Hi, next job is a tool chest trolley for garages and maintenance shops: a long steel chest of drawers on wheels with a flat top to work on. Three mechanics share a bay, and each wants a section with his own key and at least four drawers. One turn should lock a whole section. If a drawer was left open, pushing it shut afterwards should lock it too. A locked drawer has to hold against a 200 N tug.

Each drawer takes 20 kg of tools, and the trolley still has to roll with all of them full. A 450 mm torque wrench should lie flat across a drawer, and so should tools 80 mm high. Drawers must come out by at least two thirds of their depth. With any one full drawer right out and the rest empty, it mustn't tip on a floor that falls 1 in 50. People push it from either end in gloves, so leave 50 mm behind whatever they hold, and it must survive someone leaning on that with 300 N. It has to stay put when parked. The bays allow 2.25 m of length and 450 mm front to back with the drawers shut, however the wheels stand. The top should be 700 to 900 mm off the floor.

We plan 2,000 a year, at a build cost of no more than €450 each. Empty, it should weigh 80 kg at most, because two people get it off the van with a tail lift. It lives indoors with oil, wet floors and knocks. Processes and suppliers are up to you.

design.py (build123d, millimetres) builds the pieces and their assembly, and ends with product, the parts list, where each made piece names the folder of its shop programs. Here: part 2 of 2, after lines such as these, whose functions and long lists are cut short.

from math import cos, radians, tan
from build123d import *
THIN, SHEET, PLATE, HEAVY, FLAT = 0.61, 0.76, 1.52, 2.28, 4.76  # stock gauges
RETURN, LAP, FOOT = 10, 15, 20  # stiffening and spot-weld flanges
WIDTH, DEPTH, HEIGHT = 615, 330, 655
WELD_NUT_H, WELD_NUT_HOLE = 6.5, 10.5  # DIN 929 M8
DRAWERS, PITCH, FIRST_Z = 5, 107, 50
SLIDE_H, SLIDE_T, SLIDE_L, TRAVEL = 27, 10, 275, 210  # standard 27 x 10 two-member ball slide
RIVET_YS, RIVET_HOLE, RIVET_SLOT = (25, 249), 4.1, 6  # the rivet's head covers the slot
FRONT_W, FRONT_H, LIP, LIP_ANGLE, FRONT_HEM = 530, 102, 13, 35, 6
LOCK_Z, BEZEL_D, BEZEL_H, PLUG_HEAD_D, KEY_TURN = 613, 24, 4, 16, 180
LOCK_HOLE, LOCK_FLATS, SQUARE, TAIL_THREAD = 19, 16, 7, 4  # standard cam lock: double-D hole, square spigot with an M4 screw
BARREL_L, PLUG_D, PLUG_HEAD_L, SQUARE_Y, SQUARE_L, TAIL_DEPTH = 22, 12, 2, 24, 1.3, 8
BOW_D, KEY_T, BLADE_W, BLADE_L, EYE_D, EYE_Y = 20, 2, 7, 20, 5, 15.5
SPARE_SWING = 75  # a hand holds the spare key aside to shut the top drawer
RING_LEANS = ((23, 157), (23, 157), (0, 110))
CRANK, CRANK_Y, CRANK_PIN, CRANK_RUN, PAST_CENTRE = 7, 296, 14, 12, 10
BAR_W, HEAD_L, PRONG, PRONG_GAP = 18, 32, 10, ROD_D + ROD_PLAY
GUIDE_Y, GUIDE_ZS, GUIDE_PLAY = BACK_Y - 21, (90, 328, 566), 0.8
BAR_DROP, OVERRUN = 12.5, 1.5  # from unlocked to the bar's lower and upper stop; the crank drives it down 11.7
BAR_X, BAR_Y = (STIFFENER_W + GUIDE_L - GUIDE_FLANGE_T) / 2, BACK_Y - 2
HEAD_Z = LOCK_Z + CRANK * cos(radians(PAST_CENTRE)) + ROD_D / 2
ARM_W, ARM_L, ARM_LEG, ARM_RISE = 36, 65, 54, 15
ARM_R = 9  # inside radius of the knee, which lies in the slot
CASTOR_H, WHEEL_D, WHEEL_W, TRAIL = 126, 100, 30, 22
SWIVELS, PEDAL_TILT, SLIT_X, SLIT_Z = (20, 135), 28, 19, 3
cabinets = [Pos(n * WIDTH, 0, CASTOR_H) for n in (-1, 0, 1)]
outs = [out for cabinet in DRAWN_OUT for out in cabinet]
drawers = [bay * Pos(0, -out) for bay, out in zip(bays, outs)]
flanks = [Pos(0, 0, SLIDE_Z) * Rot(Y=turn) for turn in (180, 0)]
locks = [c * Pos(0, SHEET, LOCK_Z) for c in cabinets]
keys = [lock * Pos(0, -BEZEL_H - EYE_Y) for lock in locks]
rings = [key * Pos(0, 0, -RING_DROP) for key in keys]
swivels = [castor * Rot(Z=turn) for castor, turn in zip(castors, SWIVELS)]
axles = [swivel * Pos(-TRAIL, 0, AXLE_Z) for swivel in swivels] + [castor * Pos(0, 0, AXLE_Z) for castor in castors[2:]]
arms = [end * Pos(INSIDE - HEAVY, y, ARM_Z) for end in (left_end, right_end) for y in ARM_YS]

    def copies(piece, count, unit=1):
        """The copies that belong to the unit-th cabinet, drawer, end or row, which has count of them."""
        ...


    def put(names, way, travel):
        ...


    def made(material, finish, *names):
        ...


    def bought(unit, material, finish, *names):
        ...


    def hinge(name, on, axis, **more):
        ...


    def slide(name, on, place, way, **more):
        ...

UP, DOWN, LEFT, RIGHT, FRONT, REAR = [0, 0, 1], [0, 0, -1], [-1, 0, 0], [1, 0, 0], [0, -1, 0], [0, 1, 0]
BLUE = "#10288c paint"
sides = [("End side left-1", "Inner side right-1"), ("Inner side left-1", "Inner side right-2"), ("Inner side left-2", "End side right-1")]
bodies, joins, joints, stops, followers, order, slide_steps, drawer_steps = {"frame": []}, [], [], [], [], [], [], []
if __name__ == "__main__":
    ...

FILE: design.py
    # Each cabinet, with its lock and drawers
    for c, (left, right) in enumerate(sides, 1):
        back, top, bottom, stiffener = (f"{piece}-{c}" for piece in ("Back panel", "Top tray", "Bottom panel", "Back stiffener"))
        barrel, plug, clip, driver, rod, bar = (f"Lock {piece}-{c}" for piece in ("barrel", "plug", "clip", "driver", "rod", "bar"))
        key, ring, bracket, screw = (f"{piece}-{c}" for piece in ("Key", "Key ring", "Rod bracket", "Driver screw"))
        guides, uprights, spare = copies("Bar guide", 3, c), copies("Slide carrier", 4, c), f"Key-{c + 3}"
        members = ["Castor channel-1", *copies("Joint angle", 4), "Castor channel-2"][2 * c - 2:2 * c]
        nuts, doublers = ([] if c == 2 else copies(piece, count, 1 + c // 3)  # the outer cabinets only
                          for piece, count in (("Weld nut", 8), ("Handle doubler", 2)))
        numbers = range(DRAWERS * (c - 1) + 1, DRAWERS * c + 1)
        # Spot welds; the nuts are projection welded
        welds = {left: [back, top, bottom, *uprights[::2]], right: [back, top, bottom, *uprights[1::2]], back: [top, bottom],
                 stiffener: [back, top, bottom, bracket], top: uprights + doublers, bottom: members,
                 members[0]: uprights[::2], members[1]: uprights[1::2]}
        welds[members[c // 3]] += nuts
        welds[(left, right)[c // 3]] += doublers
        joins += [[piece, panel, "weld"] for panel in welds for piece in welds[panel]]
        joins += [[f"Top mat-{c}", top, "rests"], [clip, barrel, "clamp"]]
        bodies |= {f"lock {c}": [plug, driver, screw, rod], f"bar {c}": [bar],
                   f"key {c}": [key], f"ring {c}": [ring], f"spare {c}": [spare]}
        spare_aside, bar_ends = {f"spare {c}": SPARE_SWING}, [-BAR_DROP, OVERRUN]
        joints += [hinge(f"lock {c}", "frame", locks[c - 1].y_axis, range=[0, KEY_TURN]),
                   slide(f"key {c}", f"lock {c}", locks[c - 1], FRONT, range=[0, BLADE_L + 5], comes_out=True, after=spare_aside),
                   hinge(f"ring {c}", f"key {c}", -keys[c - 1].x_axis, slack=True),
                   hinge(f"spare {c}", f"ring {c}", rings[c - 1].y_axis, slack=True),
                   slide(f"bar {c}", "frame", cabinets[c - 1] * Pos(BAR_X, GUIDE_Y, GUIDE_ZS[1]), UP, range=bar_ends)]
        stops += [{"joint": f"key {c}", "at": 0, "between": [key, plug]},
                  *({"joint": f"bar {c}", "at": end, "between": [bar, guides[-1]]} for end in bar_ends)]
        followers += [{"joint": f"bar {c}", "between": [bar, rod], "pushed": True}]
        head = cabinets[c - 1] * Pos(BAR_X, BAR_Y - HEAD_L, HEAD_Z + PRONG)
        order += [{"group": f"cabinet {c}", "steps": [
            {"put": [bottom]}, {"put": members, "path": [[0, 0, LAP], [0, RETURN, 0], [0, 0, 60]]}, *([put(nuts, UP, 60)] if nuts else []),
            {"group": f"back {c}", "steps": [{"put": [stiffener]}, put([bracket], FRONT, 40), put([back], REAR, 20)]},
            put([f"@back {c}"], UP, 60),
            {"group": f"top {c}", "steps": [{"put": [top]}, {"put": uprights + doublers, "path": [[0, 0, -FOOT], [0, RETURN, 0], [0, 0, -60]]}]},
            {"put": [f"@top {c}"], "path": [[0, -2, 0], [0, 0, HEIGHT]]}, put([left], LEFT, 70), put([right], RIGHT, 70),
            # The shell is now coated. The bar is tilted in through the front; fork, hooks and bracket are greased
            {"put": [bar], "turn": {"at": head.position, "axis": LEFT, "angle": 30}, "path": [[0, 0, -60], [0, -DEPTH, 0]]},
            *({"put": names, "path": [[20, 0, 0], [0, -DEPTH, 0]]} for names in (guides, copies("Guide rivet", 3, c))),
            {"put": [rod], "path": [[0, -60, 0], [0, 0, -CRANK / 2], [0, -DEPTH, 0]]},
            {"group": f"lock {c}", "steps": [{"put": [barrel, plug]}, put([driver], REAR, 20), {"put": [screw], "path": [[0, 7, 0], [-20, 0, 0]]}]},
            {"put": [f"@lock {c}"], "path": [[0, -BARREL_L - 0.6, 0], [-1.8, 0, 0], [0, -40, 0]]},
            {"put": [clip], "path": [[40, 0, 0], [0, LAP, 0], [0, 0, -60], [0, -60, 0]]}]},
            put([f"@cabinet {c}"], RIGHT, 60)]
        for n in numbers:
            body, front, rear = (f"Drawer {piece}-{n}" for piece in ("body", "front", "back"))
            striker, pull, liner = (f"{piece}-{n}" for piece in ("Striker", "Pull", "Liner"))
            outers, inners, rivets = copies("Slide outer", 2, n), copies("Slide inner", 2, n), copies("Rivet", 4, n)
            # A detent in each slide holds the drawer shut, and a release lever lets it past the outer stop; not drawn
            ends = [-outs[n - 1], TRAVEL - outs[n - 1]]
            bodies[f"drawer {n}"] = [body, front, rear, striker, pull, liner, *inners, *rivets]
            joins += [[front, body, "weld"], [rear, body, "weld"], [striker, body, "weld"], [pull, front, "stake"], [liner, body, "rests"]]
            first = {"after": spare_aside} if n == numbers[-1] else {}
            joints += [slide(f"drawer {n}", "frame", drawers[n - 1] * flanks[1], FRONT, range=ends, **first)]
            stops += [{"joint": f"drawer {n}", "at": end, "between": [inners[0], outers[0]]} for end in ends]
            slide_steps += [{"put": [outer, inner], "path": [[inward, 0, 0], [0, -DEPTH, 0]]}
                            for outer, inner, inward in zip(outers, inners, (10, -10))]
            drawer_steps += [{"group": f"drawer {n}", "steps": [
                                 {"put": [body]}, put([striker], DOWN, 20), put([rear], UP, PITCH), put([front], FRONT, 20),
                                 put([pull], RIGHT, FRONT_W + 10), put([liner], UP, PITCH)]},
                             put([f"@drawer {n}"], FRONT, DEPTH), put(rivets[:2], RIGHT, 20), put(rivets[2:], LEFT, 20)]

    # Joining bolts, low and high; then castors and handles
    for row, bolt, rise in ((1, "Lower bolt", 60), (2, "Upper bolt", -60)):
        order += [{"put": copies(piece, 4, unit), "path": [[way, 0, 0], [0, 0, rise], [0, -DEPTH, 0]]} for piece, unit, way in
                  (("Joining washer", row, -60), (bolt, 1, -70), ("Joining washer", row + 2, 60), ("Joining nut", row, 60))]
    for n, outward in ((1, -1), (2, 1)):
        plate, fork, pedal, tube = (f"{piece}-{n}" for piece in ("Swivel plate", "Swivel fork", "Brake pedal", "Handle tube"))
        handle_arms, plugs = copies("Handle arm", 2, n), copies("Tube plug", 2, n)
        bodies |= {f"swivel {n}": [fork], f"brake {n}": [pedal], f"swivel wheel {n}": [f"Swivel wheel-{n}"], f"fixed wheel {n}": [f"Fixed wheel-{n}"]}
        joints += [hinge(f"swivel {n}", "frame", swivels[n - 1].z_axis),
                   hinge(f"brake {n}", f"swivel {n}", axles[n - 1].y_axis, range=[-2 * PEDAL_TILT, 0], holds_by=[pedal, fork]),
                   hinge(f"swivel wheel {n}", f"swivel {n}", axles[n - 1].y_axis), hinge(f"fixed wheel {n}", "frame", axles[n + 1].y_axis)]
        # MIG fillet welds; the plugs go in after coating
        joins += [[arm, tube, "weld"] for arm in handle_arms] + [[plug, tube, "press"] for plug in plugs]
        knee = arms[2 * n - 1] * Pos(FLAT, 0, -ARM_R * tan(radians(45 - ARM_RISE / 2)))
        order += [put([plate, fork, pedal, f"Swivel wheel-{n}"], DOWN, 30), put([f"Fixed fork-{n}", f"Fixed wheel-{n}"], DOWN, 30),
                  {"group": f"handle {n}", "steps": [{"put": [tube]}, put(handle_arms, [-outward, 0, 0], 20),
                                                     put(plugs[:1], [0, -outward, 0], 20), put(plugs[1:], [0, outward, 0], 20)]},
                  {**put([f"@handle {n}"], [outward, 0, 0], 70), "turn": {"at": knee.position, "axis": [0, outward, 0], "angle": 90}},
                  put(copies("Handle screw", 4, n), [outward, 0, 0], 20),
                  {"put": copies("Handle nut", 4, n), "path": [[-60 * outward, 0, 0], [0, -DEPTH, 0]]}]
    order += [{"put": copies(piece, 16)[row::2], "path": [[0, 0, -16.1], [0, way, 0]]}
              for piece in ("Castor washer", "Castor screw") for row, way in enumerate((-40, 40))]
    slide_steps += [{"put": copies("Slide rivet", 30, side + 1), "path": [[inward, 0, 0], [0, -DEPTH, 0]],  # with the slides run out
                     "aside": {copies("Slide inner", 2, n)[side]: [0, out - TRAVEL, 0] for n, out in enumerate(outs, 1)}}
                    for side, inward in enumerate((30, -30))]
    order += [*slide_steps, *drawer_steps,
              put(copies("Top mat", 3), UP, 30), put(copies("Key", 3), FRONT, 30),
              {"put": copies("Key", 3, 2), "path": [[30, 0, 0], [0, 0, 60]]}, {"put": copies("Key ring", 3), "in_place": "opened"}]

    SWIVEL, FIXED = "swivel castor 100 mm with side brake, 180 kg", "fixed castor 100 mm, 180 kg"
    pieces = {
        **made("steel DC01", BLUE, "End side left", "End side right", "Inner side left", "Inner side right", "Back panel", "Top tray",
               "Bottom panel", "Back stiffener", "Slide carrier", "Rod bracket",
               "Drawer body", "Drawer front", "Drawer back", "Striker"),
        **made("structural steel S355", BLUE, "Castor channel", "Joint angle", "Handle doubler", "Handle arm"),
        **made("mild steel S235", BLUE, "Handle tube"),
        **made("mild steel S235", "zinc steel", "Lock driver", "Lock bar", "Lock rod"),  # the rod is bright drawn wire, S235JRC+C
        **made("aluminium 6063-T6", "aluminium", "Pull"),
        **made("foam", "black foam", "Top mat", "Liner"),
        **made("TPE", "black plastic", "Tube plug"),
        **bought("ball bearing drawer slide 27 x 10 x 275, side mount with float tabs and hold-in detent, 25 kg a pair",
                 "steel", "blackened steel", "Slide outer", "Slide inner"),
        **bought("cylinder cam lock 19 mm, 7 mm square, 180 degrees, key free only at the ends", "zinc", "chrome", "Lock barrel", "Lock plug"),
        **bought("truss head cam screw M4x6 with locking patch", "steel", "zinc steel", "Driver screw"),
        **bought(f"oiled flanged bush ISO 2795 4 x 8 x 4, bore opened to {RIVET_HOLE}", "sintered bronze", "bronze", "Bar guide"),
        **bought("cut key, two to a lock", "brass", "nickel", "Key"),
        **bought("split key ring 19 mm", "steel", "nickel", "Key ring"),
        **bought("forked spring clip for a 19 mm lock", "spring steel", "blackened steel", "Lock clip"),
        **bought(SWIVEL, "steel", "zinc steel", "Swivel plate", "Swivel fork", "Brake pedal"),
        **bought(SWIVEL, "PA6", "black plastic", "Swivel wheel"),
        **bought(FIXED, "steel", "zinc steel", "Fixed fork"),
        **bought(FIXED, "PA6", "black plastic", "Fixed wheel"),
        **bought("blind rivet ISO 15979 4x6", "steel", "zinc steel", "Rivet", "Slide rivet"),
        **bought("blind rivet ISO 15979 4x8", "steel", "zinc steel", "Guide rivet"),
        **bought("weld nut DIN 929 M8", "mild steel", "steel", "Weld nut"),
        **bought("spring lock washer DIN 127 M8", "spring steel", "zinc steel", "Castor washer"),
        "Castor screw": {"bought": "ISO4017 M8x16"}, "Lower bolt": {"bought": "ISO4017 M8x25"}, "Upper bolt": {"bought": "ISO4017 M8x20"},
        "Joining nut": {"bought": "ISO7040 M8"}, "Joining washer": {"bought": "ISO7089 M8"},
        "Handle screw": {"bought": "ISO7045 M6x16"}, "Handle nut": {"bought": "ISO7040 M6"},
    }
    for name in ("Pull", "Rivet", "Slide rivet", "Guide rivet"):
        pieces[name]["set"] = True
    pieces["Slide outer"]["grams"], pieces["Slide inner"]["grams"] = 95, 70
    pieces["Swivel wheel"]["grams"] = pieces["Fixed wheel"]["grams"] = 150
    pieces["Weld nut"]["threads"] = [{"male": False, "d": 8, "pitch": 1.25, "from": [0, 0, 0], "to": [0, 0, WELD_NUT_H]}]
    pieces["Lock plug"]["threads"] = [{"male": False, "d": TAIL_THREAD, "pitch": 0.7, "from": [0, SQUARE_Y + SQUARE_L, 0],
                                       "to": [0, SQUARE_Y + SQUARE_L - TAIL_DEPTH, 0]}]
    pieces["Driver screw"]["threads"] = [{"male": True, "d": TAIL_THREAD, "pitch": 0.7, "from": [0, 0, 0], "to": [0, 0, -6]}]

    leans = [{f"ring {c}": lean[locked] for c, lean in enumerate(RING_LEANS, 1)} for locked in (0, 1)]
    product = {
        "name": "Fifteen-drawer tool trolley", "yearly": 2000,
        "pieces": pieces, "bodies": bodies, "joins": joins, "joints": joints, "stops": stops, "followers": followers, "order": order,
        "rolls": {"along": RIGHT, "wheels": [[f"{kind.lower()} wheel {n}", f"{kind} wheel-{n}"] for kind in ("Swivel", "Fixed") for n in (1, 2)]},
        # Like others of its kind it has no interlock, and the rating holds for one loaded drawer out at a time. At worst it stands
        # on about 10 degrees shut and 6 with one full drawer out; three full drawers out can tip it if the others are empty
        "carries": [{"on": copies("Drawer body", 15), "newtons": 15 * 200}],
        "show": [{"move": {f"spare {c}": SPARE_SWING for c in (1, 2)}, "seconds": 0.3},
                 {"move": {f"drawer {n}": -out for n, out in enumerate(outs, 1)} | leans[0], "seconds": 1},
                 {"move": {"drawer 8": TRAVEL - outs[7]} | {f"spare {c}": 0 for c in (1, 2)}, "seconds": 1},
                 {"move": {"drawer 8": -outs[7]}, "seconds": 0.9},
                 {"move": {f"lock {c}": KEY_TURN for c in (1, 2, 3)} | leans[1], "seconds": 1},
                 {"move": {f"swivel {n}": -turn for n, turn in enumerate(SWIVELS, 1)} | {f"brake {n}": -2 * PEDAL_TILT for n in (1, 2)}, "seconds": 0.7},
                 {"move": {"roll": 300}, "seconds": 1.3}],
        "spec": {"size": [2009, None, CASTOR_H + HEIGHT], "grams": 3 * 22500,
                 "work": [{"drive": "lock 1", "by": "finger", "out": "bar 1", "travel": 11, "newtons": 5}]},
    }
